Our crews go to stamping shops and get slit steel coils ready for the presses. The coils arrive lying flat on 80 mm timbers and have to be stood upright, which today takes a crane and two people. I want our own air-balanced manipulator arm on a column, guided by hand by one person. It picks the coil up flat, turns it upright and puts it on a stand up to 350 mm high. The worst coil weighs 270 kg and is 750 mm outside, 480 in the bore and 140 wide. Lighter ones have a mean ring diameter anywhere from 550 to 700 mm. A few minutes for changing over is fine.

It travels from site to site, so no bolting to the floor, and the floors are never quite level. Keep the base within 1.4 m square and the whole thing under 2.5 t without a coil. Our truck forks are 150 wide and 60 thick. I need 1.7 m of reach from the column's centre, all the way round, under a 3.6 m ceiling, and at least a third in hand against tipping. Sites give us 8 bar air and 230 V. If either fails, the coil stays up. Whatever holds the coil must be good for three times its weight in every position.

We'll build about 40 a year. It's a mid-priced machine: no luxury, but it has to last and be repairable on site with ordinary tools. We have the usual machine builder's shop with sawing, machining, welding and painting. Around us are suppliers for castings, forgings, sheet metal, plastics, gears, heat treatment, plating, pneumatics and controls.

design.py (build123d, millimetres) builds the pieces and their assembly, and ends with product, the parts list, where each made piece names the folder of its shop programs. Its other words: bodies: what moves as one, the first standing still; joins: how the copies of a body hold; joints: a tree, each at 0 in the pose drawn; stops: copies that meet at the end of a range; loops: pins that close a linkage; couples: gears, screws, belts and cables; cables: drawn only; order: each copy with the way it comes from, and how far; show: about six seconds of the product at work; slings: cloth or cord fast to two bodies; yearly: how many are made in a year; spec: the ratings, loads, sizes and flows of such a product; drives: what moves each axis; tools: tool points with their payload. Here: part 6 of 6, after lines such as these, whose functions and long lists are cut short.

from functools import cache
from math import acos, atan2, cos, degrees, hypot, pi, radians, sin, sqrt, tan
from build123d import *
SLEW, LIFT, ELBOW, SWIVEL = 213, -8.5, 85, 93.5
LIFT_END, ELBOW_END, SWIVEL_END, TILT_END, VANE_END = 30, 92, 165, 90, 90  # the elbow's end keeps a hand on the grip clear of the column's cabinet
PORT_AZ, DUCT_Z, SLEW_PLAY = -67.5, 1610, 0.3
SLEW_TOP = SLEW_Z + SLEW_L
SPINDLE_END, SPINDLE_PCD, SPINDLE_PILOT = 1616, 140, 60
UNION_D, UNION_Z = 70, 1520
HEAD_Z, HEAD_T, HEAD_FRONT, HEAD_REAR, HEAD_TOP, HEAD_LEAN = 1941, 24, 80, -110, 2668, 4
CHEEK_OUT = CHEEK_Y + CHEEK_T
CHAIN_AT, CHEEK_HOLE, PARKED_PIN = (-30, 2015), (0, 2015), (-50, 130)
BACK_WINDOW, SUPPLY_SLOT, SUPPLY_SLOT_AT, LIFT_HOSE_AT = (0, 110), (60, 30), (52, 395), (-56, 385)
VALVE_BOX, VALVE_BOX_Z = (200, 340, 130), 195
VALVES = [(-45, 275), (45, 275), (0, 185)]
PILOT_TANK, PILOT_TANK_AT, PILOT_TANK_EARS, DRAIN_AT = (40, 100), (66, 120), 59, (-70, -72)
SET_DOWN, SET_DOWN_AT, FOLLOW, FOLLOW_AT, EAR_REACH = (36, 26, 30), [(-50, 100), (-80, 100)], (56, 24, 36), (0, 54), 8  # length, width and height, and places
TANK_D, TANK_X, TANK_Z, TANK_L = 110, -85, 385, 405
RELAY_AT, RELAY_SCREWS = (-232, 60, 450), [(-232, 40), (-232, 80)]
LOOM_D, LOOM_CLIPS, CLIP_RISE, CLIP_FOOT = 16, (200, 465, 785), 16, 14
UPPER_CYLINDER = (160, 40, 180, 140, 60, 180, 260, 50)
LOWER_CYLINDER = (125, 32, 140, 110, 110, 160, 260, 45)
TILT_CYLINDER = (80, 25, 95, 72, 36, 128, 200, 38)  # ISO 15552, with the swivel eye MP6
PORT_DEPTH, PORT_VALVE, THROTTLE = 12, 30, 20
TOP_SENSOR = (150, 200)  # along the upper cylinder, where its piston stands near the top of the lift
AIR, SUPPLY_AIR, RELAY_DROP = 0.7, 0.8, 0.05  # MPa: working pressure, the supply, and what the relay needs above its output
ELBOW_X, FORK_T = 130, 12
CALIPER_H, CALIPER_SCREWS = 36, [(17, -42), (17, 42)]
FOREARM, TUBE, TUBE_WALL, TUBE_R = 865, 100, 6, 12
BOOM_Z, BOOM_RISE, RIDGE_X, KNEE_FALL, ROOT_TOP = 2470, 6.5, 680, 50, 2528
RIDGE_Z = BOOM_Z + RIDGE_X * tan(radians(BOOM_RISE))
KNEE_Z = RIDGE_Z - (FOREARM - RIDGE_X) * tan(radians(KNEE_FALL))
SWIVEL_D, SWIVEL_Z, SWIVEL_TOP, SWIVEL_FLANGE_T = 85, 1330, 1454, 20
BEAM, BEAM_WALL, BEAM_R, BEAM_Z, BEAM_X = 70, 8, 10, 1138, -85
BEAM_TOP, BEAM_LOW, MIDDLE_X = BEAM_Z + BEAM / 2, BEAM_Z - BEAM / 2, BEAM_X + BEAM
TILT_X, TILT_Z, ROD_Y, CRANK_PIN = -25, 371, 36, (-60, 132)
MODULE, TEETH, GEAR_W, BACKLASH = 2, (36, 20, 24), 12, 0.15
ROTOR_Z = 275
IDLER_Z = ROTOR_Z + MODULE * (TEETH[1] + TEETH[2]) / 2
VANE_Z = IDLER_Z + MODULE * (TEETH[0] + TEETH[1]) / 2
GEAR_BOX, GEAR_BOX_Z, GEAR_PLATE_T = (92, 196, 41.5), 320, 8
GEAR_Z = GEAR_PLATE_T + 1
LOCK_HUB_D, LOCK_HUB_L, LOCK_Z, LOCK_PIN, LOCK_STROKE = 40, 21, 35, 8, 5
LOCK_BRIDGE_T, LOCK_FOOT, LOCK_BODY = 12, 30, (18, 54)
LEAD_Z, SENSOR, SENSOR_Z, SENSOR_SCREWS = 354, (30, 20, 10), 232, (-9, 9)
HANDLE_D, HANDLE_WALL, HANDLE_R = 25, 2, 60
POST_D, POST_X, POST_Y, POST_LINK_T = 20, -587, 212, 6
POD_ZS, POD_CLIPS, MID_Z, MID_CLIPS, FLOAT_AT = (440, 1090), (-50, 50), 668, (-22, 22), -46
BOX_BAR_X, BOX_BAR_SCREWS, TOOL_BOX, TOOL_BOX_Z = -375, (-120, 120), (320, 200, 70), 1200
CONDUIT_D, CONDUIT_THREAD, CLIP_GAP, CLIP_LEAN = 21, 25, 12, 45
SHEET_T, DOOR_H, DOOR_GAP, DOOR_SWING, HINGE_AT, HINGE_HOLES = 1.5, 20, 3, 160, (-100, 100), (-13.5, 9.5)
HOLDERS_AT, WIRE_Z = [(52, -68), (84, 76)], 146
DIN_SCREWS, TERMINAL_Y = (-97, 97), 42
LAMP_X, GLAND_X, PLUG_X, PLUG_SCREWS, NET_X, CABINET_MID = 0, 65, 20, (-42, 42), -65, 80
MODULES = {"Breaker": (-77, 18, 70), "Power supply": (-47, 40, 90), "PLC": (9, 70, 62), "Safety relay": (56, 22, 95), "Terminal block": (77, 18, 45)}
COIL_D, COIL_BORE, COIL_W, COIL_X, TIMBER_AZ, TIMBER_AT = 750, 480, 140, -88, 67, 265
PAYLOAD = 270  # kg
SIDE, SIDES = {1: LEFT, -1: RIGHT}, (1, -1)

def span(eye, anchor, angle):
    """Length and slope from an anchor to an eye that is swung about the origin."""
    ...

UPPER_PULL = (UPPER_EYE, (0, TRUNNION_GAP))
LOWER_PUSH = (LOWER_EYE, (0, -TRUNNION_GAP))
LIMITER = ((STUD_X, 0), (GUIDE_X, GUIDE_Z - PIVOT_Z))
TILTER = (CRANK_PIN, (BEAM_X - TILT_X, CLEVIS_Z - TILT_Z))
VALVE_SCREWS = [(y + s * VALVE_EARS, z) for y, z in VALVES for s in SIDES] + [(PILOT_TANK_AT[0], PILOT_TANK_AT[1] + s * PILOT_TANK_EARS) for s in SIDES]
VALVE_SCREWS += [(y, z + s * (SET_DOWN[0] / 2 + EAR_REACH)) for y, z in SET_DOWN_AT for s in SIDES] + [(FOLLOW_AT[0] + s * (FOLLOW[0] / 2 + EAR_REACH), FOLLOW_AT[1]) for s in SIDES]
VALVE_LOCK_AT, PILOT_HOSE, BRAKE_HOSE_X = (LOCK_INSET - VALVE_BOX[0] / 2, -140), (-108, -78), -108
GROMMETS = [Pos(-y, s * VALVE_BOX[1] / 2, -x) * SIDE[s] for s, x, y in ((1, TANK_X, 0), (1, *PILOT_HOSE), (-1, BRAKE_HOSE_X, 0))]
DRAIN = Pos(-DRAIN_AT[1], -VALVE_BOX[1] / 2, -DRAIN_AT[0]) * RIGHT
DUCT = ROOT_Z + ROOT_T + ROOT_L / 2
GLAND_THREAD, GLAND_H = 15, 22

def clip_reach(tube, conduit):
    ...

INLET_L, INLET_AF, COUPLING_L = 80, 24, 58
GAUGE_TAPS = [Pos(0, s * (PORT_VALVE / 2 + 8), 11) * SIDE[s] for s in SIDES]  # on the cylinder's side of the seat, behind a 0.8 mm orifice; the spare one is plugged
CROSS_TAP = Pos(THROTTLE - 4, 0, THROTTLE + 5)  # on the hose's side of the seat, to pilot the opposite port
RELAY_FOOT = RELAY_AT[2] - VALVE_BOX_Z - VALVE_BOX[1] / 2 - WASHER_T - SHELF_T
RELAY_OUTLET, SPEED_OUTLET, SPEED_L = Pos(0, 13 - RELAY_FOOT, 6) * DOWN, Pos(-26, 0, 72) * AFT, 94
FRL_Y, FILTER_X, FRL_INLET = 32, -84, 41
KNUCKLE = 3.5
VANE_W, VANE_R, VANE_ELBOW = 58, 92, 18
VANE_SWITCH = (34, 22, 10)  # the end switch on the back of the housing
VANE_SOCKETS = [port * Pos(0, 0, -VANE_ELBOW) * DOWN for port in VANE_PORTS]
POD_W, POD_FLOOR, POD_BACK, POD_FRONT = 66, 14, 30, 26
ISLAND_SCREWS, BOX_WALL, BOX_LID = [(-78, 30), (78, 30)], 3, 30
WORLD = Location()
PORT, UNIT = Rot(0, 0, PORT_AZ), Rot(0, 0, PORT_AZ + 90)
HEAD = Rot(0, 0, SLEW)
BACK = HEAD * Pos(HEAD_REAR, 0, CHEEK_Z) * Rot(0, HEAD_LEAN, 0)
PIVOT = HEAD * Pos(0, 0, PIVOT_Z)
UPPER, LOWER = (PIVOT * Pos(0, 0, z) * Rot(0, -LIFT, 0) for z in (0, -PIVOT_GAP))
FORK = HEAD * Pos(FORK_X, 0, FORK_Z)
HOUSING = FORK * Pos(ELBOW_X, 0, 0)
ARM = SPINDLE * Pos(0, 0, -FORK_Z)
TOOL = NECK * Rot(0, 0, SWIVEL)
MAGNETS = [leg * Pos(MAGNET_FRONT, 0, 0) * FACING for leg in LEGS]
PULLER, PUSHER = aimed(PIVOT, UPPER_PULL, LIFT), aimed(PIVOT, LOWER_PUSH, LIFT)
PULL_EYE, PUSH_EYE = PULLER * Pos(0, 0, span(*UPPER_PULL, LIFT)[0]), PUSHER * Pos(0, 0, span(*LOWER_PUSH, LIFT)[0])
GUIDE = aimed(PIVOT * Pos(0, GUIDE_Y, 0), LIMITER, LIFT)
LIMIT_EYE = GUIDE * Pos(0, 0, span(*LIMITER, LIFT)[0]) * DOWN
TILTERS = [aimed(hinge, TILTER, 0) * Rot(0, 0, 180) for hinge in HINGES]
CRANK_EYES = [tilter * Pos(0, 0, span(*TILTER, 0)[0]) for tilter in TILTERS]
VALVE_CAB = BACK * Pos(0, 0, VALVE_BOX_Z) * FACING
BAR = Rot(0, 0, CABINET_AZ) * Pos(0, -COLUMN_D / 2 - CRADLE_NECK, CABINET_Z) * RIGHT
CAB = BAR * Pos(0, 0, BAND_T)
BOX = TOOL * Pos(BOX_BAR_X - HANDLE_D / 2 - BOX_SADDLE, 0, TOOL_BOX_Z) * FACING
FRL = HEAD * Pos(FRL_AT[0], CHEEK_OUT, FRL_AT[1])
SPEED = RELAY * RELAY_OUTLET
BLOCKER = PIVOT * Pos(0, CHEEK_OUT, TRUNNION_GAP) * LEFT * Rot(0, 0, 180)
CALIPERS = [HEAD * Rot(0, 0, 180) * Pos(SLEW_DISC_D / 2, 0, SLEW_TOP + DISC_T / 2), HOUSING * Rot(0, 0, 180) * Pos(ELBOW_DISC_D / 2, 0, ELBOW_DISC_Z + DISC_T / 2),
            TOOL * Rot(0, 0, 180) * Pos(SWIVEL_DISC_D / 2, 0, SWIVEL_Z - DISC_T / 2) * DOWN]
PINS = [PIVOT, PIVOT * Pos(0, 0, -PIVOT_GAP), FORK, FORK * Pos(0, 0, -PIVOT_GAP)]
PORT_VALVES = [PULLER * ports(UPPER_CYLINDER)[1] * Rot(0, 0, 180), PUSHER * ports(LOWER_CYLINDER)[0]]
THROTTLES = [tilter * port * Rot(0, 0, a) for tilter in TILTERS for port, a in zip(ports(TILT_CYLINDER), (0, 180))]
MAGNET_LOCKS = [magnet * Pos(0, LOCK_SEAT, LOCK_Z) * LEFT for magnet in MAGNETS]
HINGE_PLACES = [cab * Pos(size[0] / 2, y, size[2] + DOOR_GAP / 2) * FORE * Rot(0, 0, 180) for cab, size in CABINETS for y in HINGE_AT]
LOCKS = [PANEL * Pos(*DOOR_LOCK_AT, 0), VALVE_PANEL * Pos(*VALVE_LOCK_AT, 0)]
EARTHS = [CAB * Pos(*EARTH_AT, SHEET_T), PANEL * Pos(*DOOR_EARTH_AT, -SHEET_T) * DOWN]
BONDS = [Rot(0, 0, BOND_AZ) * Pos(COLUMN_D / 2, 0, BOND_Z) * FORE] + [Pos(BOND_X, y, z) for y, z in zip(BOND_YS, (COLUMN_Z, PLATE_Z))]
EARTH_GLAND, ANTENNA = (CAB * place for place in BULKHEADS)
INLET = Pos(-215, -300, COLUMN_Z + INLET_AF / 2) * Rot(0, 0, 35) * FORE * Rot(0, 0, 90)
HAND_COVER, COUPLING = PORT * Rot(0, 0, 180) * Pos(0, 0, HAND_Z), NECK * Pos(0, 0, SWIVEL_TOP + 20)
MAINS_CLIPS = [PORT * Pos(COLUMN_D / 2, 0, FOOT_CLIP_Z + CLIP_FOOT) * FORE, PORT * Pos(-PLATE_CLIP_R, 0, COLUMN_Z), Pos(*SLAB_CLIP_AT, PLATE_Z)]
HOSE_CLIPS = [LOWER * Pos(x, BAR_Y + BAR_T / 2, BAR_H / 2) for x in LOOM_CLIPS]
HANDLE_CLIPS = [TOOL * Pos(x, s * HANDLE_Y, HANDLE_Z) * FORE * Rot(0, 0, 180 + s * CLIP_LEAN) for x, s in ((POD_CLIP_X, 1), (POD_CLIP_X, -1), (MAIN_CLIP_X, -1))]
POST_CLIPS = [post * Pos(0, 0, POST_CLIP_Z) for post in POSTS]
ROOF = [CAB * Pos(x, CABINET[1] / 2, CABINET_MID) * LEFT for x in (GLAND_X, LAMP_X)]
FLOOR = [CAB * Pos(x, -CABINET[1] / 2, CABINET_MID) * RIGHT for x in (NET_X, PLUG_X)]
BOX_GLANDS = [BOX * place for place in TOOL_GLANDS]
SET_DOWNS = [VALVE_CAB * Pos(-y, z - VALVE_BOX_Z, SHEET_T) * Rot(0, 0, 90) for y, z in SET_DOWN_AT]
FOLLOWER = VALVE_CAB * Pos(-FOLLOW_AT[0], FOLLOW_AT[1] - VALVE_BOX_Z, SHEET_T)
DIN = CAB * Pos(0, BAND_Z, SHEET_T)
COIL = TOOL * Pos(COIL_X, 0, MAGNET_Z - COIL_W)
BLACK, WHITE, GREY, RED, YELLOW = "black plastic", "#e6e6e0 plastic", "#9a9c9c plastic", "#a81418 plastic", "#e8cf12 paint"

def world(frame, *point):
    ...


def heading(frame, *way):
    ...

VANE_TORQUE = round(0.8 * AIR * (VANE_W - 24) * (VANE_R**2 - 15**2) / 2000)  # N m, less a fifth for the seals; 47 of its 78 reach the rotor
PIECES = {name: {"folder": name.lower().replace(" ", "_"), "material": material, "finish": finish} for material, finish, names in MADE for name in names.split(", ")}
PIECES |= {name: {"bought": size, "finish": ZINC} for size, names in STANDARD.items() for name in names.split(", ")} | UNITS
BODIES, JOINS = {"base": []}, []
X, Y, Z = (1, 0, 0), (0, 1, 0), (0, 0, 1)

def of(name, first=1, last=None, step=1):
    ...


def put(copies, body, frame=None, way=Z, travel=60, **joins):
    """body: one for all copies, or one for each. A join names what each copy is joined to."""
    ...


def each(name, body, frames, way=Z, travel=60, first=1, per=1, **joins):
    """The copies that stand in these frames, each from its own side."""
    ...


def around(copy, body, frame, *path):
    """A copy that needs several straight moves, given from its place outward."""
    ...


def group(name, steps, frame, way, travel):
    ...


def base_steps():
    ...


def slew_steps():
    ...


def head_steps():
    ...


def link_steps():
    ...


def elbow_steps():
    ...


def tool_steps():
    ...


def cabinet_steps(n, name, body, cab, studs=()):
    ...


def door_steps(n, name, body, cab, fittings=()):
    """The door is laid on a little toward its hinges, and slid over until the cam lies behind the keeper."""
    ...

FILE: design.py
def control_steps():
    steps = put(of("Blocking valve"), "head", HEAD, Y) + put(of("Blocking valve screw", 1, 3), "head", HEAD, Y, 110)
    steps += put(of("Service unit") + of("Shut-off knob") + of("Filter bowl"), "head", HEAD, Y) + put(of("Service unit screw", 1, 2), "head", HEAD, Y, 80)
    steps += cabinet_steps(2, "Valve", "head", VALVE_CAB) + put(of("Valve cabinet screw", 1, 4), "head", VALVE_CAB, Z, 150) + put(of("Balance regulator", 1, 2) + of("Selector valve") + of("Pilot reservoir"), "head", VALVE_CAB, Z, 150)
    steps += put(of("Set-down switch", 1, 2) + of("Follow valve"), "head", VALVE_CAB, Z, 150) + put(of("Drain cock"), "head", VALVE_CAB * DRAIN, Z, 20) + put(of("Drain nut"), "head", VALVE_CAB * DRAIN, Z, -20)
    steps += each("Grommet", "head", [VALVE_CAB * place for place in GROMMETS], Z, 12, press=of("Valve cabinet"))
    steps += put(of("Valve screw", 1, len(VALVE_SCREWS)), "head", VALVE_CAB, Z, 150) + put(of("Shelf washer", 1, 4), "head", BACK, Z, 10) + put(of("Relay shelf"), "head", BACK, X, -60)
    steps += put(of("Shelf screw", 1, 4), "head", BACK, Z, 30) + [step for copy in of("Shelf nut", 1, 4) for step in around(copy, "head", BACK, (0, 0, -14), (-150, 0, 0))]
    steps += put(of("Reservoir"), "head", BACK, Z, 330) + put(of("Reservoir screw", 1, 4), "head", BACK, X, -160) + put(of("Safety valve"), "head", BACK)
    steps += door_steps(2, "Valve", "head", VALVE_CAB) + put(of("Relay valve"), "head", BACK) + put(of("Relay screw", 1, 2), "head", BACK, Z, -30) + put(of("Speed valve"), "head", SPEED, Z, 20)
    bracket = put(of("Cabinet bar"), "base") + put(of("Cabinet saddle", 1, 2), "base", BAR, Z, -40, weld=of("Cabinet bar"))
    steps += put(of("U-bolt"), "base", BAR, Z, -340) + group("cabinet bracket", bracket, BAR, Z, 100) + put(of("U-bolt washer", 1, 2), "base", BAR) + put(of("U-bolt nut", 1, 2), "base", BAR)
    earthing = put(of("Earth stud"), "base", CAB, Z, 20, weld=of("Control cabinet")) + put(of("Earth gland"), "base", EARTH_GLAND, Z, 30)
    steps += cabinet_steps(1, "Control", "base", CAB, earthing) + put(of("Cabinet screw", 1, 4), "base", CAB, Z, 170)
    steps += put(of("Cable gland") + of("Signal lamp"), "base", ROOF[0], Z, 40) + put(of("Panel nut", 1, 2), "base", ROOF[0], Z, -30) + put(of("Cable gland", 2), "base", FLOOR[0], Z, 30) + put(of("Panel nut", 3), "base", FLOOR[0], Z, -30)
    steps += put(of("Mains socket") + of("Mains plug"), "base", FLOOR[1], Z, 30) + put(of("Socket screw", 1, 2), "base", FLOOR[1], Z, -20)
    steps += put(of("Antenna"), "base", ANTENNA, Z, 30) + each("Bulkhead nut", "base", [EARTH_GLAND, ANTENNA], Z, -20)
    rail = put(of("Mounting rail"), "base")
    for name in MODULES:
        rail += put(of(name), "base", DIN, Z, 30, snap=of("Mounting rail"))
    steps += group("mounting rail", rail, CAB, Z, 170) + put(of("Mounting rail screw", 1, 2), "base", CAB, Z, 170)
    lid = "control door"
    fittings = put(of("Earth stud", 2), lid, CAB, Z, -30, weld=of("Control door")) + put(of("Earth nut", 2), lid, CAB, Z, -20) + put(of("Cable tie", 1, 2), lid, CAB, Z, -20, glue=of("Control door"))
    fittings += put(of("Touch panel") + of("Touch glass"), lid, CAB) + put(of("Stop switch") + of("Stop knob"), lid, CAB, Z, 70) + put(of("Panel screw", 1, 6), lid, CAB, Z, -60)
    return steps + put(of("Earth nut"), "base", CAB, Z, 20) + door_steps(1, "Control", "base", CAB, fittings)


ORDER = base_steps() + slew_steps() + head_steps() + link_steps() + elbow_steps() + control_steps() + tool_steps()
ORDER += put(of("Coil") + of("Timber", 1, 2), "tilt", TOOL, X, -700)
# Upright, the coil hangs by friction: 42 kN x 0.17 holds 2.7 times its weight on dry strip. Slit edges give less pull, so each kind of coil is pull-tested before it is tilted
JOINS += [["Coil-1", copy, "magnet"] for copy in of("Magnet body", 1, 2)] + [["Touch glass-1", "Touch panel-1", "glue"]]

# Joints


def hinge(name, on, moves, frame, way, swing=None, **more):
    return {"name": name, "type": "hinge", "on": on, "moves": moves, "at": world(frame, 0, 0, 0), "axis": heading(frame, *way), **({"range": [round(v, 2) for v in swing]} if swing else {}), **more}


def rocking_slide(name, on, bodies, frame, linkage, drawn, travel):
    """A cylinder or guided rod: a hinge at its anchor and a slide toward its eye, with the ranges that the linkage asks for."""
    length, slope = span(*linkage, drawn)
    lengths, slopes = zip(*(span(*linkage, angle) for angle in range(travel[0], travel[1] + 1)))
    stroke = {"name": f"{name} stroke", "type": "slide", "on": bodies[0], "moves": bodies[1], "at": world(frame, 0, 0, 0), "axis": heading(frame, *Z), "range": [round(min(lengths) - length, 2), round(max(lengths) - length, 2)]}
    return [hinge(f"{name} swing", on, bodies[0], frame, RAISE if on == "head" else Y, (min(slopes) - slope, max(slopes) - slope)), stroke]


def loop(bodies, frame):
    return {"between": list(bodies), "at": world(frame, 0, 0, 0), "axis": heading(frame, *Y)}


RAISE, LIFT_RANGE, RAISED = (0, -1, 0), (-LIFT_END - LIFT, LIFT_END - LIFT), {"lift": 20}
JOINTS = [
    # Slew, elbow and swivel are pushed and stopped by hand. Their calipers only park them, with 120, 110 and 50 N m; the pads are drawn released
    hinge("slew", "base", "head", Pos(0, 0, SLEW_TOP), Z, after=RAISED, holds_by="hand"),
    hinge("lift", "head", "upper link", PIVOT, RAISE, LIFT_RANGE),  # the arm's whole range; this long tool lands on the floor at -22 degrees, before the low nuts act
    hinge("lower link", "head", "lower link", PINS[1], RAISE, LIFT_RANGE),
    hinge("level", "upper link", "elbow block", FORK, Y, LIFT_RANGE),
    hinge("elbow", "elbow block", "forearm", HOUSING, Z, (-ELBOW_END - ELBOW, ELBOW_END - ELBOW), after=RAISED, holds_by="hand"),
    hinge("swivel", "forearm", "tool", TOOL * Pos(0, 0, SWIVEL_Z), Z, (-SWIVEL_END, SWIVEL_END), after=RAISED, holds_by="hand"),
    hinge("tilt", "tool", "tilt", TOOL * Pos(TILT_X, 0, TILT_Z), RAISE, (0, TILT_END), after=RAISED),
    *rocking_slide("upper cylinder", "head", ("upper barrel", "upper rod"), PULLER, UPPER_PULL, LIFT, (-LIFT_END, LIFT_END)),
    *rocking_slide("lower cylinder", "head", ("lower barrel", "lower rod"), PUSHER, LOWER_PUSH, LIFT, (-LIFT_END, LIFT_END)),
    *rocking_slide("limit rod", "head", ("limit guide", "limit rod"), GUIDE, LIMITER, LIFT, (-LIFT_END, LIFT_END)),
]
LOOPS = [loop(("lower link", "elbow block"), PINS[3]), loop(("upper rod", "upper link"), PULL_EYE), loop(("lower rod", "upper link"), PUSH_EYE), loop(("limit rod", "upper link"), LIMIT_EYE)]
for n, (name, on) in enumerate((("control", "base"), ("valve", "head"))):
    JOINTS += [hinge(f"{name} latch", f"{name} door", f"{name} latch", LOCKS[n], (0, 0, -1), (0, 90), holds_by=[f"Lock insert-{n + 1}", f"Door lock-{n + 1}"]),
               hinge(f"{name} door", on, f"{name} door", HINGE_PLACES[2 * n] * Pos(0, 0, KNUCKLE), (0, -1, 0), (0, DOOR_SWING), after={f"{name} latch": 90}, holds_by="hand")]
COUPLES, GRIP_DRIVES = [], []
for n, side, tilter, crank_eye, magnet, lock in zip((1, 2), ("left", "right"), TILTERS, CRANK_EYES, MAGNETS, MAGNET_LOCKS):
    JOINTS += rocking_slide(f"{side} cylinder", "tool", (f"{side} barrel", f"{side} rod"), tilter, TILTER, 0, (0, TILT_END))
    JOINTS += [hinge(f"{side} grip", "tilt", f"{side} vane", magnet * Pos(0, VANE_Z, 0), Z, (0, VANE_END)), hinge(f"{side} idler", "tilt", f"{side} idler", magnet * Pos(0, IDLER_Z, GEAR_Z), Z),
               hinge(f"{side} rotor", "tilt", f"{side} rotor", magnet * Pos(0, ROTOR_Z, 0), Z),
               {"name": f"{side} lock", "type": "slide", "on": "tilt", "moves": f"{side} lock", "at": world(lock, 0, 0, 0), "axis": heading(lock, 0, 0, -1), "range": [0, LOCK_STROKE], "after": {f"{side} grip": VANE_END}}]
    LOOPS += [loop((f"{side} rod", "tilt"), crank_eye)]
    COUPLES += [{"follows": f"{side} idler", "drive": f"{side} grip", "ratio": -TEETH[0] / TEETH[1], "between": [f"Idler gear-{n}", f"Vane gear-{n}"]},
                {"follows": f"{side} rotor", "drive": f"{side} idler", "ratio": -TEETH[1] / TEETH[2], "between": [f"Rotor gear-{n}", f"Idler gear-{n}"]}]
    GRIP_DRIVES += [{"joint": f"{side} grip", "by": [f"Vane housing-{n}", f"Vane-{n}"], "rated": VANE_TORQUE, "peak": round(VANE_TORQUE * SUPPLY_AIR / AIR), "speed": 90, "brake": True},
                    {"joint": f"{side} lock", "by": [f"Lock body-{n}", f"Lock pin-{n}"], "rated": 25, "peak": 50, "speed": 50}]  # the spring drives it in with 25 N, air draws it out with 50


def cylinder_torque(size, linkage, angle, pulls=False):
    """N m that a cylinder gives at the working pressure."""
    lever = abs(span(*linkage, angle + 0.5)[0] - span(*linkage, angle - 0.5)[0]) / radians(1)
    return AIR * pi / 4 * (size[0] ** 2 - pulls * size[1] ** 2) * lever / 1000


LIFT_TORQUE = round(cylinder_torque(UPPER_CYLINDER, UPPER_PULL, 0, True) + cylinder_torque(LOWER_CYLINDER, LOWER_PUSH, 0))  # both cylinders, links level
TILT_TORQUE = round(2 * cylinder_torque(TILT_CYLINDER, TILTER, TILT_END))  # both cylinders, coil upright

# Hoses and cables


def cable(d, finish, *runs, radius=0):
    """Each run is a body, a frame, and corners in that frame. Corners are rounded to 3.3 d or the radius; two on a short leg share its length."""
    bodies, spots = zip(*[(body, (frame * Pos(*point)).position) for body, frame, *points in runs for point in points])
    legs = [b - a for a, b in zip(spots, spots[1:])]
    ways = [leg.normalized() for leg in legs]
    wants = [0, *(max(radius, 3.3 * d) * tan(radians(a.get_angle(b)) / 2) for a, b in zip(ways, ways[1:])), 0]
    shares = [min(1, leg.length / max(a + b, 1)) for leg, a, b in zip(legs, wants, wants[1:])]
    through = [(bodies[0], spots[0], ways[0])]
    for k in range(1, len(legs)):
        back = wants[k] * min(shares[k - 1], shares[k])
        through += [(bodies[k], spots[k] - ways[k - 1] * back, ways[k - 1]), (bodies[k], spots[k] + ways[k] * back, ways[k])]
    inner = [b for a, b in zip(through, through[1:]) if min((b[1] - a[1]).length, (b[1] - spots[-1]).length) > d / 2]
    through = [through[0], *inner, (bodies[-1], spots[-1], ways[-1])]
    return {"d": d, "finish": finish, "through": [[body, [round(v, 1) for v in spot], [round(v, 3) for v in way]] for body, spot, way in through]}


def hose(d, *runs, radius=0):
    return cable(d, "black rubber", *runs, radius=radius)


def jumper(start, end, side, z=20, rise=24):
    """A wire from one terminal on the mounting rail to another."""
    return cable(4, GREY, ("base", DIN, *[(x, side * y, z) for x, y in ((start, TERMINAL_Y), (start, TERMINAL_Y + rise), (end, TERMINAL_Y + rise), (end, TERMINAL_Y))]))


# Air, 0.8 MPa, in 14 mm hose: coupling, column, rotary union, service unit, reservoir. From there:
#   the relay feeds both lift cylinders through the speed valve and 16 mm hose, which loses 0.01 MPa at 20 deg/s. A blocking valve sits in each cylinder's port;
#   the blocking pilot valve holds these open only while the supply, the lift line and the valve block's signal all stand;
#   the relay's pilot is the empty regulator (0.34 MPa) or the pilot reservoir, which the lever fills and vents through a 4 mm line; the second regulator caps it at 0.72 MPa (270 kg: 0.66 MPa);
#   a 4 mm line from inside each port valve takes that cylinder's own pressure to its set-down switch, and the lower one's on to the follow valve;
#   the valve block opens the slew caliper, and feeds the arm loom: brake valve (elbow caliper), lever, valve island (tilt cylinders, vane actuators, magnet locks, swivel caliper);
#   each hose of a tilt cylinder pilots open the check valve in the opposite port; centred, the tilt valve vents both, and all four check valves shut.
# Empty, the arm floats, and the follow valve holds the pilot reservoir at the empty pressure: each coil starts from there, and a check valve never lets it fall lower.
# Loaded, the port valves are open only while the lever is off centre, and the speed valve then allows 0.33 m/s down and 0.18 up (0.45 with 100 kg). Let go, they shut and stop the coil
#   within 65 mm, and the follow valve opens the reservoir to the cylinder, which wipes out what the lever has stored. Holding the float button opens port valves and bypass at that
#   true balance, to guide the coil by hand. The top sensor ends "up" 120 mm below the buffer.
# 230 V, 2 A: mains plug, both poles of the stop switch, breaker, power supply. The earth goes to the terminal block, the cabinet's stud, and from there to the studs of door and column;
#   a strap joins foot plate and slab. All studs are masked from the paint.
# 24 V, 2.5 A from the power supply: PLC 5 W, touch panel 5 W, lamps 2 W, and through the safety relay, the terminal block and the slip ring to
#   the valve block 8 W, whose bus node reads its pressure sensor, the set-down switches and the top sensor and drives the follow valve 4 W; the brake valve 2 W;
#   and the valve island 8 W, whose bus node reads the buttons, the lever's switches, the selector, the vane and lock switches and the coil sensors.
#   The slip ring's 12 ways: 24 V, switched 24 V, 0 V, earth, two for the bus, the brake valve, five spare.
# The PLC sets the selector valve to "loaded" only when both lock pins are in and both sensors feel the coil. The valve is bistable, so no lost signal sets it back.
#   Its "empty" solenoid, and the valve that draws the lock pins, are fed through both set-down switches in series: both cylinders must be under 0.36 MPa, so that the arm bears
#   less than 17 kg of the coil, and the PLC waits for 2 s of that with the lever centred. Until then the knob does nothing. A lost lock switch or coil sensor lights the lamp and
#   leaves only lowering; with both coil sensors off the load is gone, and the lift is vented to the empty pressure through the throttle.
# The stop switch drops the safety relay: springs close the brakes, the port valves hold lift and tilt, and the lock pins keep the magnets on.
SUPPLY_D, LIFT_HOSE_D = 14, 16
GREEN_YELLOW, DOOR = "#9ab52a rubber", "control door"
SUPPLY = [
    cable(SUPPLY_D, "#1f6fd0 rubber", ("base", INLET, (0, 0, 0), (0, 0, -50)),
          ("base", WORLD, (-330, -390, 233), (-430, -390, 233), (-520, -330, 208), (-690, -240, 209), (-790, -170, 7), (-860, 150, 7), (-1250, 200, 7), (-1450, -60, 7), (-1150, -260, 7)), radius=120),
    cable(12, "#8a5a22 rubber", ("base", FLOOR[1], (0, 0, 74), (0, 0, 130)), ("base", MAINS_CLIPS[0], (-150, 0, CLIP_RISE), (85, 0, CLIP_RISE)), ("base", PORT, (0, 10, 345), (-150, 0, 335)),
          ("base", MAINS_CLIPS[1], (165, 0, CLIP_RISE), (-70, 0, CLIP_RISE)), ("base", WORLD, (-280, 500, 207), (-420, 480, 207)), ("base", MAINS_CLIPS[2], (60, 0, CLIP_RISE), (-70, 0, CLIP_RISE)),
          ("base", WORLD, (-790, 330, 6), (-1050, 280, 6)), radius=45),
    cable(4, GREEN_YELLOW, ("base", EARTHS[0], (-5, 0, 5), (-16, 0, 40)), ("base", EARTH_GLAND, (0, 0, -42), (0, 0, 38), (36, 0, 42)), ("base", BONDS[0], (0, -22, 12), (0, -5, 5))),
    cable(4, GREEN_YELLOW, ("base", BONDS[1], (0, 5, 5), (0, 32, 14)), ("base", BONDS[2], (0, -5, 5))),
    cable(6, "#b9b2a0 rubber", ("base", DIN, (0, -TERMINAL_Y, 25), (0, -90, 25)), ("base", FLOOR[0], (0, 0, -50), (0, 0, 70)),
          ("base", WORLD, (-70, -125, 720), (-135, -60, 580), (-175, -72, 229), (-430, -180, 229), (-530, -195, 204), (-645, -195, 204), (-700, -160, 3), (-740, 500, 3)), radius=60),
    hose(SUPPLY_D, ("base", INLET, (0, 0, INLET_L), (0, 0, INLET_L + 110)), ("base", WORLD, (70, -190, 233)), ("base", PORT, (70, -12, 378), (60, -30, 470), (-92, 0, 1380), (-92, 0, UNION_Z + 22), (-41, 0, UNION_Z + 22))),
    hose(8, ("base", DIN, (77, TERMINAL_Y, 20), (77, 65, 20)), ("base", ROOF[0], (0, 0, -32), (0, 0, 70)),
         ("base", PORT, (160, 10, 1480), (165, 0, DUCT_Z), (90, 0, DUCT_Z), (35, 56, UNION_Z + 60), (-45, 56, UNION_Z + 60), (-96, 56, UNION_Z + 60), (-96, 0, UNION_Z + 60), (-41, 0, UNION_Z + 60))),
]
CABINET_WIRES = [  # those to the door go round by the hinges, with a loop for its swing
    cable(6, GREY, ("base", FLOOR[1], (0, 0, -12)), ("base", CAB, (PLUG_X, -122, CABINET_MID), (98, -124, CABINET_MID), (100, -122, 134)), (DOOR, CAB, (100, -76, WIRE_Z), (20.7, -76, WIRE_Z))),
    cable(5, GREY, ("base", DIN, (-77, -TERMINAL_Y, 24)), ("base", CAB, (-77, -32, 25.5), (100, -14, 135)), (DOOR, CAB, (100, -60, WIRE_Z), (20.7, -60, WIRE_Z))),
    cable(4, GREY, ("base", DIN, (56, -TERMINAL_Y, 44)), ("base", CAB, (56, -45, 45.5), (100, -102, 48)), (DOOR, CAB, (84, -68, WIRE_Z), (23, -68, WIRE_Z))),
    cable(5, GREY, ("base", DIN, (8, TERMINAL_Y, 30), (8, 70, 30)), ("base", CAB, (100, 112, 130)), (DOOR, CAB, (104, 76, WIRE_Z), (71.5, 76, WIRE_Z))),
    cable(4, GREEN_YELLOW, ("base", FLOOR[1], (10, 0, -12), (10, 0, -28)), ("base", DIN, (72, -100, 12), (72, -TERMINAL_Y, 12))),
    cable(3, GREEN_YELLOW, ("base", DIN, (83, -TERMINAL_Y, 8), (83, -96, 8)), ("base", EARTHS[0], (0, 35, 5), (0, 5, 5))),
    cable(3, GREEN_YELLOW, ("base", EARTHS[0], (0, -5, 5), (0, -24, 5)), ("base", CAB, (58, -142, 95), (102, -146, 135)), (DOOR, EARTHS[1], (32, 0, 5), (5, 0, 5))),
    jumper(-77, -47, 1), jumper(-35, -5, 1), jumper(22, 52, 1), jumper(-45, 60, -1, 12), jumper(48, 78, -1, 24),
    cable(4, GREY, ("base", DIN, (14, TERMINAL_Y, 12), (14, 75, 12)), ("base", ROOF[1], (0, 0, -42), (0, 0, -24))),
    cable(3, GREY, ("base", ANTENNA, (0, 0, -10), (0, 0, -45)), ("base", DIN, (30, -75, 34), (30, -TERMINAL_Y, 34))),
]
LIFT_Y, LIFT_Z = LIFT_HOSE_AT
RELAY_PORT_Z, INLET_REACH = RELAY_AT[2] - RELAY_FOOT + 18, PORT_VALVE / 2 + 2
PILOT_X, PILOT_Y = PILOT_HOSE
HEAD_HOSES = [
    hose(SUPPLY_D, ("head", HEAD, (6, 0, SPINDLE_END + 18), (6, 0, 2050)), ("head", BACK, (28, -14, 240), (45, -18, 399), (-50, 132, 395)), ("head", HEAD, (-90, 142, 2420)), ("head", FRL, (FRL_INLET, FRL_Y, -60), (FRL_INLET, FRL_Y, -22))),
    hose(SUPPLY_D, ("head", FRL, (FILTER_X - 42, FRL_Y, 0), (FILTER_X - 100, FRL_Y, 0)), ("head", BACK, (-175, 142, 445), (TANK_X, 142, 445), (TANK_X, 65, 445))),
    hose(6, ("head", BACK, (TANK_X, -63, 445), (TANK_X, -86, 445), (PILOT_X + 3, PILOT_Y - 3, 405), (PILOT_X + 3, PILOT_Y - 3, 335), (-27.5, -45, 335), (-27.5, -45, VALVES[0][1] + 32))),
    hose(6, ("head", BACK, (-60, -60, 335), (-50, 0, 335), (-27.5, 45, 335), (-27.5, 45, VALVES[1][1] + 32))),
    hose(6, ("head", BACK, (-53, -18, 335), (-27.5, 0, 300), (-27.5, 0, VALVES[2][1] + 32))),
    *[hose(4, ("head", BACK, (-27.5, y, z - 32), (-27.5, y, VALVES[2][1] + 8), (-27.5, y * 24 / 45, VALVES[2][1] + 8))) for y, z in VALVES[:2]],
    hose(4, ("head", BACK, (-23.5, PILOT_TANK_AT[0], 170), (-23.5, PILOT_TANK_AT[0], 187), (-23.5, 24, 184))),
    hose(4, ("head", BACK, (-43.5, PILOT_TANK_AT[0], 140), (-62, PILOT_TANK_AT[0], 140), (-62, 24, 150))),
    hose(6, ("head", BACK, (TANK_X, 0, TANK_Z - 10), (TANK_X, 0, 280), (*DRAIN_AT, 100), (*DRAIN_AT, VALVE_BOX_Z - VALVE_BOX[1] / 2 + 14))),
    hose(4, ("head", BACK, (-27.5, 0, 153), (-27.5, 0, 135), (-100, -30, 135), (PILOT_X - 4, PILOT_Y + 2, 200), (PILOT_X - 4, PILOT_Y + 2, 410), (-165, -30, 410), (-165, 39, RELAY_PORT_Z), (-198, 39, RELAY_PORT_Z))),
    hose(4, ("head", BACK, (-44, -24, 200), (-44, -46, 200), (PILOT_X + 2, PILOT_Y + 4, 230), (PILOT_X + 2, PILOT_Y + 4, 420), (-150, -30, 660), (-146, 40, 680), (-100, 105, 690)), ("head", BLOCKER, (85, 0, 55), (46, 0, 55))),
    hose(LIFT_HOSE_D, ("head", BACK, (-176, 0, 587), (-176, 0, 545), (-176, 60, 460), (-176, 60, RELAY_PORT_Z + 28))),
    hose(LIFT_HOSE_D, ("head", SPEED * SPEED_OUTLET, (0, 0, 0)), ("head", BACK, (110, LIFT_Y, LIFT_Z)),
         ("lower barrel", PUSHER, (-150, LIFT_Y - 6, 150), (-170, LIFT_Y - 6, 275), (-100, 30, 285)), ("lower barrel", PORT_VALVES[1], (PORT_VALVE, 0, INLET_REACH))),
    hose(LIFT_HOSE_D, ("head", BACK, (-150, LIFT_Y, LIFT_Z + 8), (-150, LIFT_Y, 480), (-95, -70, 640), (-50, -60, 800)),
         ("upper barrel", PULLER, (-117, -20, 60), (-117, 0, 300)), ("upper barrel", PORT_VALVES[0], (PORT_VALVE, 0, INLET_REACH))),
    hose(4, ("head", BACK, (-198, 81, RELAY_PORT_Z), (-168, 81, RELAY_PORT_Z), (-130, 92, 520)), ("head", HEAD, (-95, 95, 2590), (-100, 136, 2665)), ("head", BLOCKER, (56, -10, 26))),
    hose(4, ("head", BLOCKER, (56, 10, 26), (92, 10, 26)), ("head", HEAD, (-80, 68, 2705), (15, 50, 2765)), ("upper barrel", PULLER, (-104, 22, 80), (-104, 14, 400)),
         ("upper barrel", PORT_VALVES[0], (30, 0, 52), (0, 0, 52), (0, 0, PORT_VALVE + 5))),
    hose(4, ("head", HEAD, (-86, 102, 2695), (-74, 40, 2690), (-50, 40, 2690)), ("head", BACK, (18, 60, 640), (16, 30, 435), (60, 10, 395), (130, 0, 385)),
         ("lower barrel", PORT_VALVES[1], (-35, 0, 50), (0, 0, 50), (0, 0, PORT_VALVE + 5))),
    hose(8, ("head", HEAD, (-8, 0, SPINDLE_END + 18), (-8, 0, 2000)), ("head", BACK, (80, -8, 102), (-66, -8, 102), (-66, 0, 174))),
    hose(4, ("head", BACK, (-42, -24, 172), (-42, -48, 172), (BRAKE_HOSE_X, 0, 70), (BRAKE_HOSE_X, 0, 10)), ("head", CALIPERS[0], (53, 0, CALIPER_H / 2 + 22), (30, 0, CALIPER_H / 2 + 22))),
    cable(3, "chrome", ("head", HEAD, (CHAIN_AT[0] - 3, CHEEK_OUT + 4, CHAIN_AT[1]), (-52, 120, 1985), (PARKED_PIN[0], PARKED_PIN[1] - 3, HEAD_Z + 18))),  # the parked pin's chain
]
SENSING = [
    # each cylinder's pressure, through the head's window to its set-down switch
    hose(4, ("lower barrel", PORT_VALVES[1] * GAUGE_TAPS[1], (0, 0, 0), (0, 0, 15)), ("head", BACK, (130, -36, 382), (15, -36, 382), (15, -36, 170), (15, -22, 130), (15, -22, 106), (-48, -22, 106)),
         ("head", SET_DOWNS[0], (6, 0, SET_DOWN[2] + 16), (6, 0, SET_DOWN[2]))),
    hose(4, ("upper barrel", PORT_VALVES[0] * GAUGE_TAPS[0], (0, 0, 0), (0, 0, 15)), ("upper barrel", PULLER, (-104, -38, 380), (-104, -38, 40)), ("head", HEAD, (-50, -34, 2730)),
         ("head", BACK, (15, -30, 640), (15, -30, 180), (15, -18, 150), (15, -18, 120), (-56, -18, 120)), ("head", SET_DOWNS[1], (6, 0, SET_DOWN[2] + 24), (6, 0, SET_DOWN[2]))),
    cable(3, GREY, ("upper barrel", PULLER, (0, -90, TOP_SENSOR[0]), (0, -90, 120), (-104, -88, 110), (-104, -44, 90), (-104, -44, 40)), ("head", HEAD, (-48, -40, 2728)),
          ("head", BACK, (15, -42, 640), (15, -42, 170), (22, -24, 150), (22, -8, 130), (-14, -8, 130), (-14, -14, 161))),  # the top sensor's lead
    # the follow valve: to the lower cylinder's line, the pilot reservoir and the empty regulator's gauge port, and its lead
    hose(4, ("head", FOLLOWER, (FOLLOW[0] / 2, 0, 22), (-SET_DOWN_AT[0][0], 0, 22)), ("head", SET_DOWNS[0], (-SET_DOWN[0] / 2, 0, 22))),
    hose(4, ("head", FOLLOWER, (-FOLLOW[0] / 2, 0, 22), (-PILOT_TANK_AT[0], 0, 22)), ("head", BACK, (-23.5, PILOT_TANK_AT[0], PILOT_TANK_AT[1] - PILOT_TANK[1] / 2))),
    hose(4, ("head", FOLLOWER, (14, 0, FOLLOW[2]), (14, 0, FOLLOW[2] + 16)), ("head", BACK, (-50, -92, FOLLOW_AT[1]), (-42, -92, 140), (-27.5, -88, 262), (-27.5, VALVES[0][0] - 24, 262))),
    cable(3, GREY, ("head", FOLLOWER, (-14, 0, FOLLOW[2]), (-14, 0, FOLLOW[2] + 14)), ("head", BACK, (-44, 34, 92), (-36, 34, 130), (-36, 16, 146), (-36, 16, 161))),
    *[cable(3, GREY, ("head", switch, (SET_DOWN[0] / 2, 0, 20)), ("head", BACK, (-21.5, y, z), (-21.5, -24, z))) for switch, (y, _), z in zip(SET_DOWNS, SET_DOWN_AT, (168, 176))],
    hose(4, ("head", BACK, (-44, -24, 186), (-44, -82, 186), (PILOT_X - 3.5, PILOT_Y - 3.5, 215), (PILOT_X - 3.5, PILOT_Y - 3.5, 392), (-150, -98, 392)), ("head", SPEED, (0, 0, SPEED_L + 20), (0, 0, SPEED_L))),  # bypass pilot
]
ARM_HOSES = [
    hose(LOOM_D, ("head", BACK, (-62, 16, 161), (-62, 16, 106), (60, 16, 106), (28, 36, 265), (28, 50, 385)), ("lower link", LOWER, (70, 60, 64)), *[("lower link", clip, (-40, 0, CLIP_RISE), (40, 0, CLIP_RISE)) for clip in HOSE_CLIPS[::2]],
         ("lower link", LOWER, (900, 66, 54)), ("elbow block", FORK, (57, 64, -92), (50, 68, -172), (ELBOW_X + 2, -2, -162)),
         ("forearm", ARM, (0, 0, DUCT), (110, 0, DUCT), (RIDGE_X, 0, RIDGE_Z), (FOREARM, 0, KNEE_Z)), ("forearm", COUPLING, (0, 0, COUPLING_L))),
    hose(LOOM_D, ("forearm", COUPLING, (0, 0, 0)), ("tool", TOOL, (0, 0, BEAM_Z - 18), (MIDDLE_X, -120, BEAM_Z), (MIDDLE_X, -207, BEAM_Z))),
    hose(CONDUIT_D, ("tool", TOOL, (MIDDLE_X, -207, BEAM_Z), (MIDDLE_X, -272, BEAM_Z), (MIDDLE_X + 4, -264, 1264)), ("tool", HANDLE_CLIPS[2], *[(clip_reach(HANDLE_D, CONDUIT_D), 0, z) for z in (35, -25)]),
         ("tool", TOOL, (-330, -258, 1252)), ("tool", BOX_GLANDS[0], (0, 0, 90), (0, 0, GLAND_H))),
    # The brake valve's feed passes between the link bosses and branches off the loom inside the elbow block
    hose(6, ("elbow block", FORK, (-62, 122, 133), (-100, 122, 133), (-106, 80, 40), (-40, 85, -60), (20, 65, -91))),
    # Its line to the caliper leaves from below, clear of the folded boom
    hose(4, ("elbow block", FORK, (-38, 122, 122), (-38, 122, 104), (-72, 60, 104), (-72, 0, 152)), ("elbow block", CALIPERS[1], (30, 0, CALIPER_H / 2 + 22))),
]
TOOL_HOSES = [
    hose(4, ("tool", BOX_GLANDS[3], (0, 0, GLAND_H), (0, 0, 45)), ("tool", TOOL, (-360, 205, 1270), (-180, 0, 1287)), ("tool", CALIPERS[2], (30, 0, CALIPER_H / 2 + 22))),
    *[hose(8, ("tool", gland_at, (0, 0, GLAND_H), (0, 0, -44)), ("tool", BOX, (x, y, 42))) for gland_at, (x, y) in zip(BOX_GLANDS, ((70, 45), (-55, -6), (55, -6), (-70, 30)))],
    cable(4, GREY, ("tool", BOX, (0, 45, 42), (0, 45, 62), (0, 0, 62), (0, 0, TOOL_BOX[2] + BOX_LID - 16.5))),
]
for k, (s, side, magnet) in enumerate(zip(SIDES, ("left", "right"), MAGNETS)):
    pod_x, y, end = POST_X - POST_D / 2 - 17, s * POST_Y, (-118, s * 205, 380)
    inner, outer = (magnet * Pos(0, VANE_Z, 0) * socket for socket in VANE_SOCKETS[::s])
    switch = magnet * Pos(s * VANE_SWITCH[0] / 2, VANE_Z, -VANE_W - VANE_SWITCH[2] / 2)
    TOOL_HOSES += [
        # Each leg's conduit, 17 inside, holds five lines of 6 mm: two for the tilt, two for the vane, and the lock's loom; the vane switch's lead lies in their middle
        hose(CONDUIT_D, ("tool", BOX_GLANDS[1 + k], (0, 0, GLAND_H), (0, 0, 90)), ("tool", TOOL, (-175, s * 225, 1009), (-146, s * 218, 860), (-87, s * 210, 713), (45, s * 204, 424)), ("tilt", TOOL, (-25, s * 204, 335), end)),
        hose(6, ("tool", TOOL, (-136, s * 227, 830), (-146, s * 290, 860)), (f"{side} barrel", THROTTLES[2 * k], (THROTTLE, 0, THROTTLE / 2 + 2))),
        hose(6, ("tool", TOOL, (-128, s * 226, 810), (-155, s * 285, 770)), (f"{side} barrel", THROTTLES[2 * k + 1], (THROTTLE + 25, 0, THROTTLE / 2 + 2), (THROTTLE, 0, THROTTLE / 2 + 2))),
        *[hose(4, (f"{side} barrel", THROTTLES[2 * k + n] * CROSS_TAP, (0, 0, 0), (0, 0, 15), (44, 5, 12)),
               (f"{side} barrel", THROTTLES[2 * k + 1 - n], (70, -5, 37), (40, -5, 47), (0, 0, 47), (0, 0, THROTTLE + 5))) for n in (0, 1)],  # the cross pilots
        hose(6, ("tilt", TOOL, end), ("tilt", inner, (0, 0, 36), (0, 0, 0))),
        hose(6, ("tilt", TOOL, end, (-142, s * 212, 390), (-140, s * 245, 445), (-136, s * 340, 445)), ("tilt", outer, (0, 0, 30), (0, 0, 0)), radius=30),
        cable(3, GREY, ("tilt", switch, (0, 0, 0), (s * 14, 0, 0)), ("tilt", TOOL, (-136, s * 238, 390), end)),  # the vane switch's lead
        hose(6, ("tilt", TOOL, end, (-160, s * 249.5, LEAD_Z)), ("tilt", magnet, (s * 40.5, LEAD_Z, LOCK_Z), (s * LOCK_BODY[0] / 2, LEAD_Z, LOCK_Z))),
        cable(3, GREY, ("tilt", magnet, (0, SENSOR_Z - 4, GEAR_PLATE_T + SENSOR[2]), (0, SENSOR_Z - 4, 42), (s * 30, 255, 42), (s * 30, 326, 42), (s * 30, LEAD_Z - 10, LOCK_Z), (s * LOCK_BODY[0] / 2, LEAD_Z - 10, LOCK_Z))),
        hose(LOOM_D, ("tool", BOX_GLANDS[4 + k], (0, 0, GLAND_H), (0, 0, 80)), ("tool", TOOL, (-310, s * 257, 1230), (-410, s * 257, 1228)), ("tool", HANDLE_CLIPS[k], *[(clip_reach(HANDLE_D, LOOM_D), 0, z) for z in (30, -50)]),
             ("tool", TOOL, (pod_x, y, 1230), (pod_x, y, POD_ZS[1] + 81))),
        hose(LOOM_D, ("tool", TOOL, (pod_x, y, POD_ZS[1] - 81), (pod_x, y, 980), (-585, s * 178, 915)), ("tool", POST_CLIPS[k], *[(clip_reach(POST_D, LOOM_D), 0, z) for z in (45, -115)]),
             ("tool", TOOL, (-578, s * 176, 612), (pod_x, y, 556), (pod_x, y, POD_ZS[0] + 81)), radius=60),
    ]
    for z, reach in ((-18, 26), (18, 26), (FLOAT_AT, 14)) if s > 0 else ((0, POD_W / 2),):  # the lever's feed, its line to the pilot reservoir and its switches' lead, or the selector's lead
        TOOL_HOSES += [hose(4, ("tool", TOOL, (-557, s * 204, MID_Z + 30 + max(z, -26)), (-570, s * 155, MID_Z + 10 + z), (-613, s * 155, MID_Z + z), (-613, s * (POST_Y - reach), MID_Z + z)))]
CABLES = SUPPLY + CABINET_WIRES + HEAD_HOSES + SENSING + ARM_HOSES + TOOL_HOSES

product = {
    "name": "Pneumatic column manipulator with magnetic coil tilter",
    "yearly": 40,
    "pieces": PIECES,
    "bodies": BODIES,
    "joins": JOINS,
    "joints": JOINTS,  # for another coil size each leg slides 60 inward or 90 outward, between its two tongues, with the plunger pulled; both are drawn locked
    "loops": LOOPS,
    "couples": COUPLES,
    "stops": [
        {"joint": "lift", "at": LIFT_RANGE[0], "between": ["Low limit nut-2", "Guide block-1"]},
        {"joint": "lift", "at": LIFT_RANGE[1], "between": ["Limit buffer-1", "Guide block-1"]},
        {"joint": "elbow", "at": ELBOW_END - ELBOW, "between": ["Stop dog-1", "Elbow buffer-1"]},
        {"joint": "elbow", "at": -ELBOW_END - ELBOW, "between": ["Stop dog-1", "Elbow buffer-2"]},
        *[{"joint": "swivel", "at": s * SWIVEL_END, "between": ["Stop sleeve-1", "Stop ring-1"]} for s in SIDES],
    ],
    "slings": [[f"{place.title()} bellows-1", f"{place} barrel", f"{place} rod"] for place in ("upper", "lower")],
    "drives": [
        {"joint": "lift", "by": ["Upper cylinder-1", "Upper piston rod-1"], "rated": LIFT_TORQUE, "peak": round(LIFT_TORQUE * (SUPPLY_AIR - RELAY_DROP) / AIR), "speed": 20, "brake": True},
        {"joint": "tilt", "by": ["Tilt cylinder-1", "Tilt piston rod-1"], "rated": TILT_TORQUE, "peak": round(TILT_TORQUE * SUPPLY_AIR / AIR), "speed": 20, "brake": True},
        *GRIP_DRIVES,
    ],
    "tools": [{"on": "Magnet body-1", "at": world(COIL, 0, 0, COIL_W / 2), "payload_kg": PAYLOAD}],
    "cables": CABLES,
    "order": ORDER,
    "show": [
        {"move": {"left grip": VANE_END, "right grip": VANE_END}, "seconds": 0.6},
        {"move": {"left lock": LOCK_STROKE, "right lock": LOCK_STROKE}, "seconds": 0.2},
        {"move": {"lift": 32}, "seconds": 1.2},
        {"move": {"tilt": TILT_END}, "seconds": 1.4},
        {"move": {"slew": 50, "elbow": -70, "swivel": 60}, "seconds": 1.8},
        {"move": {"lift": 10}, "seconds": 1},
    ],
    "spec": {"grams": 1950000, "volts": 230, "watts": 60},
}
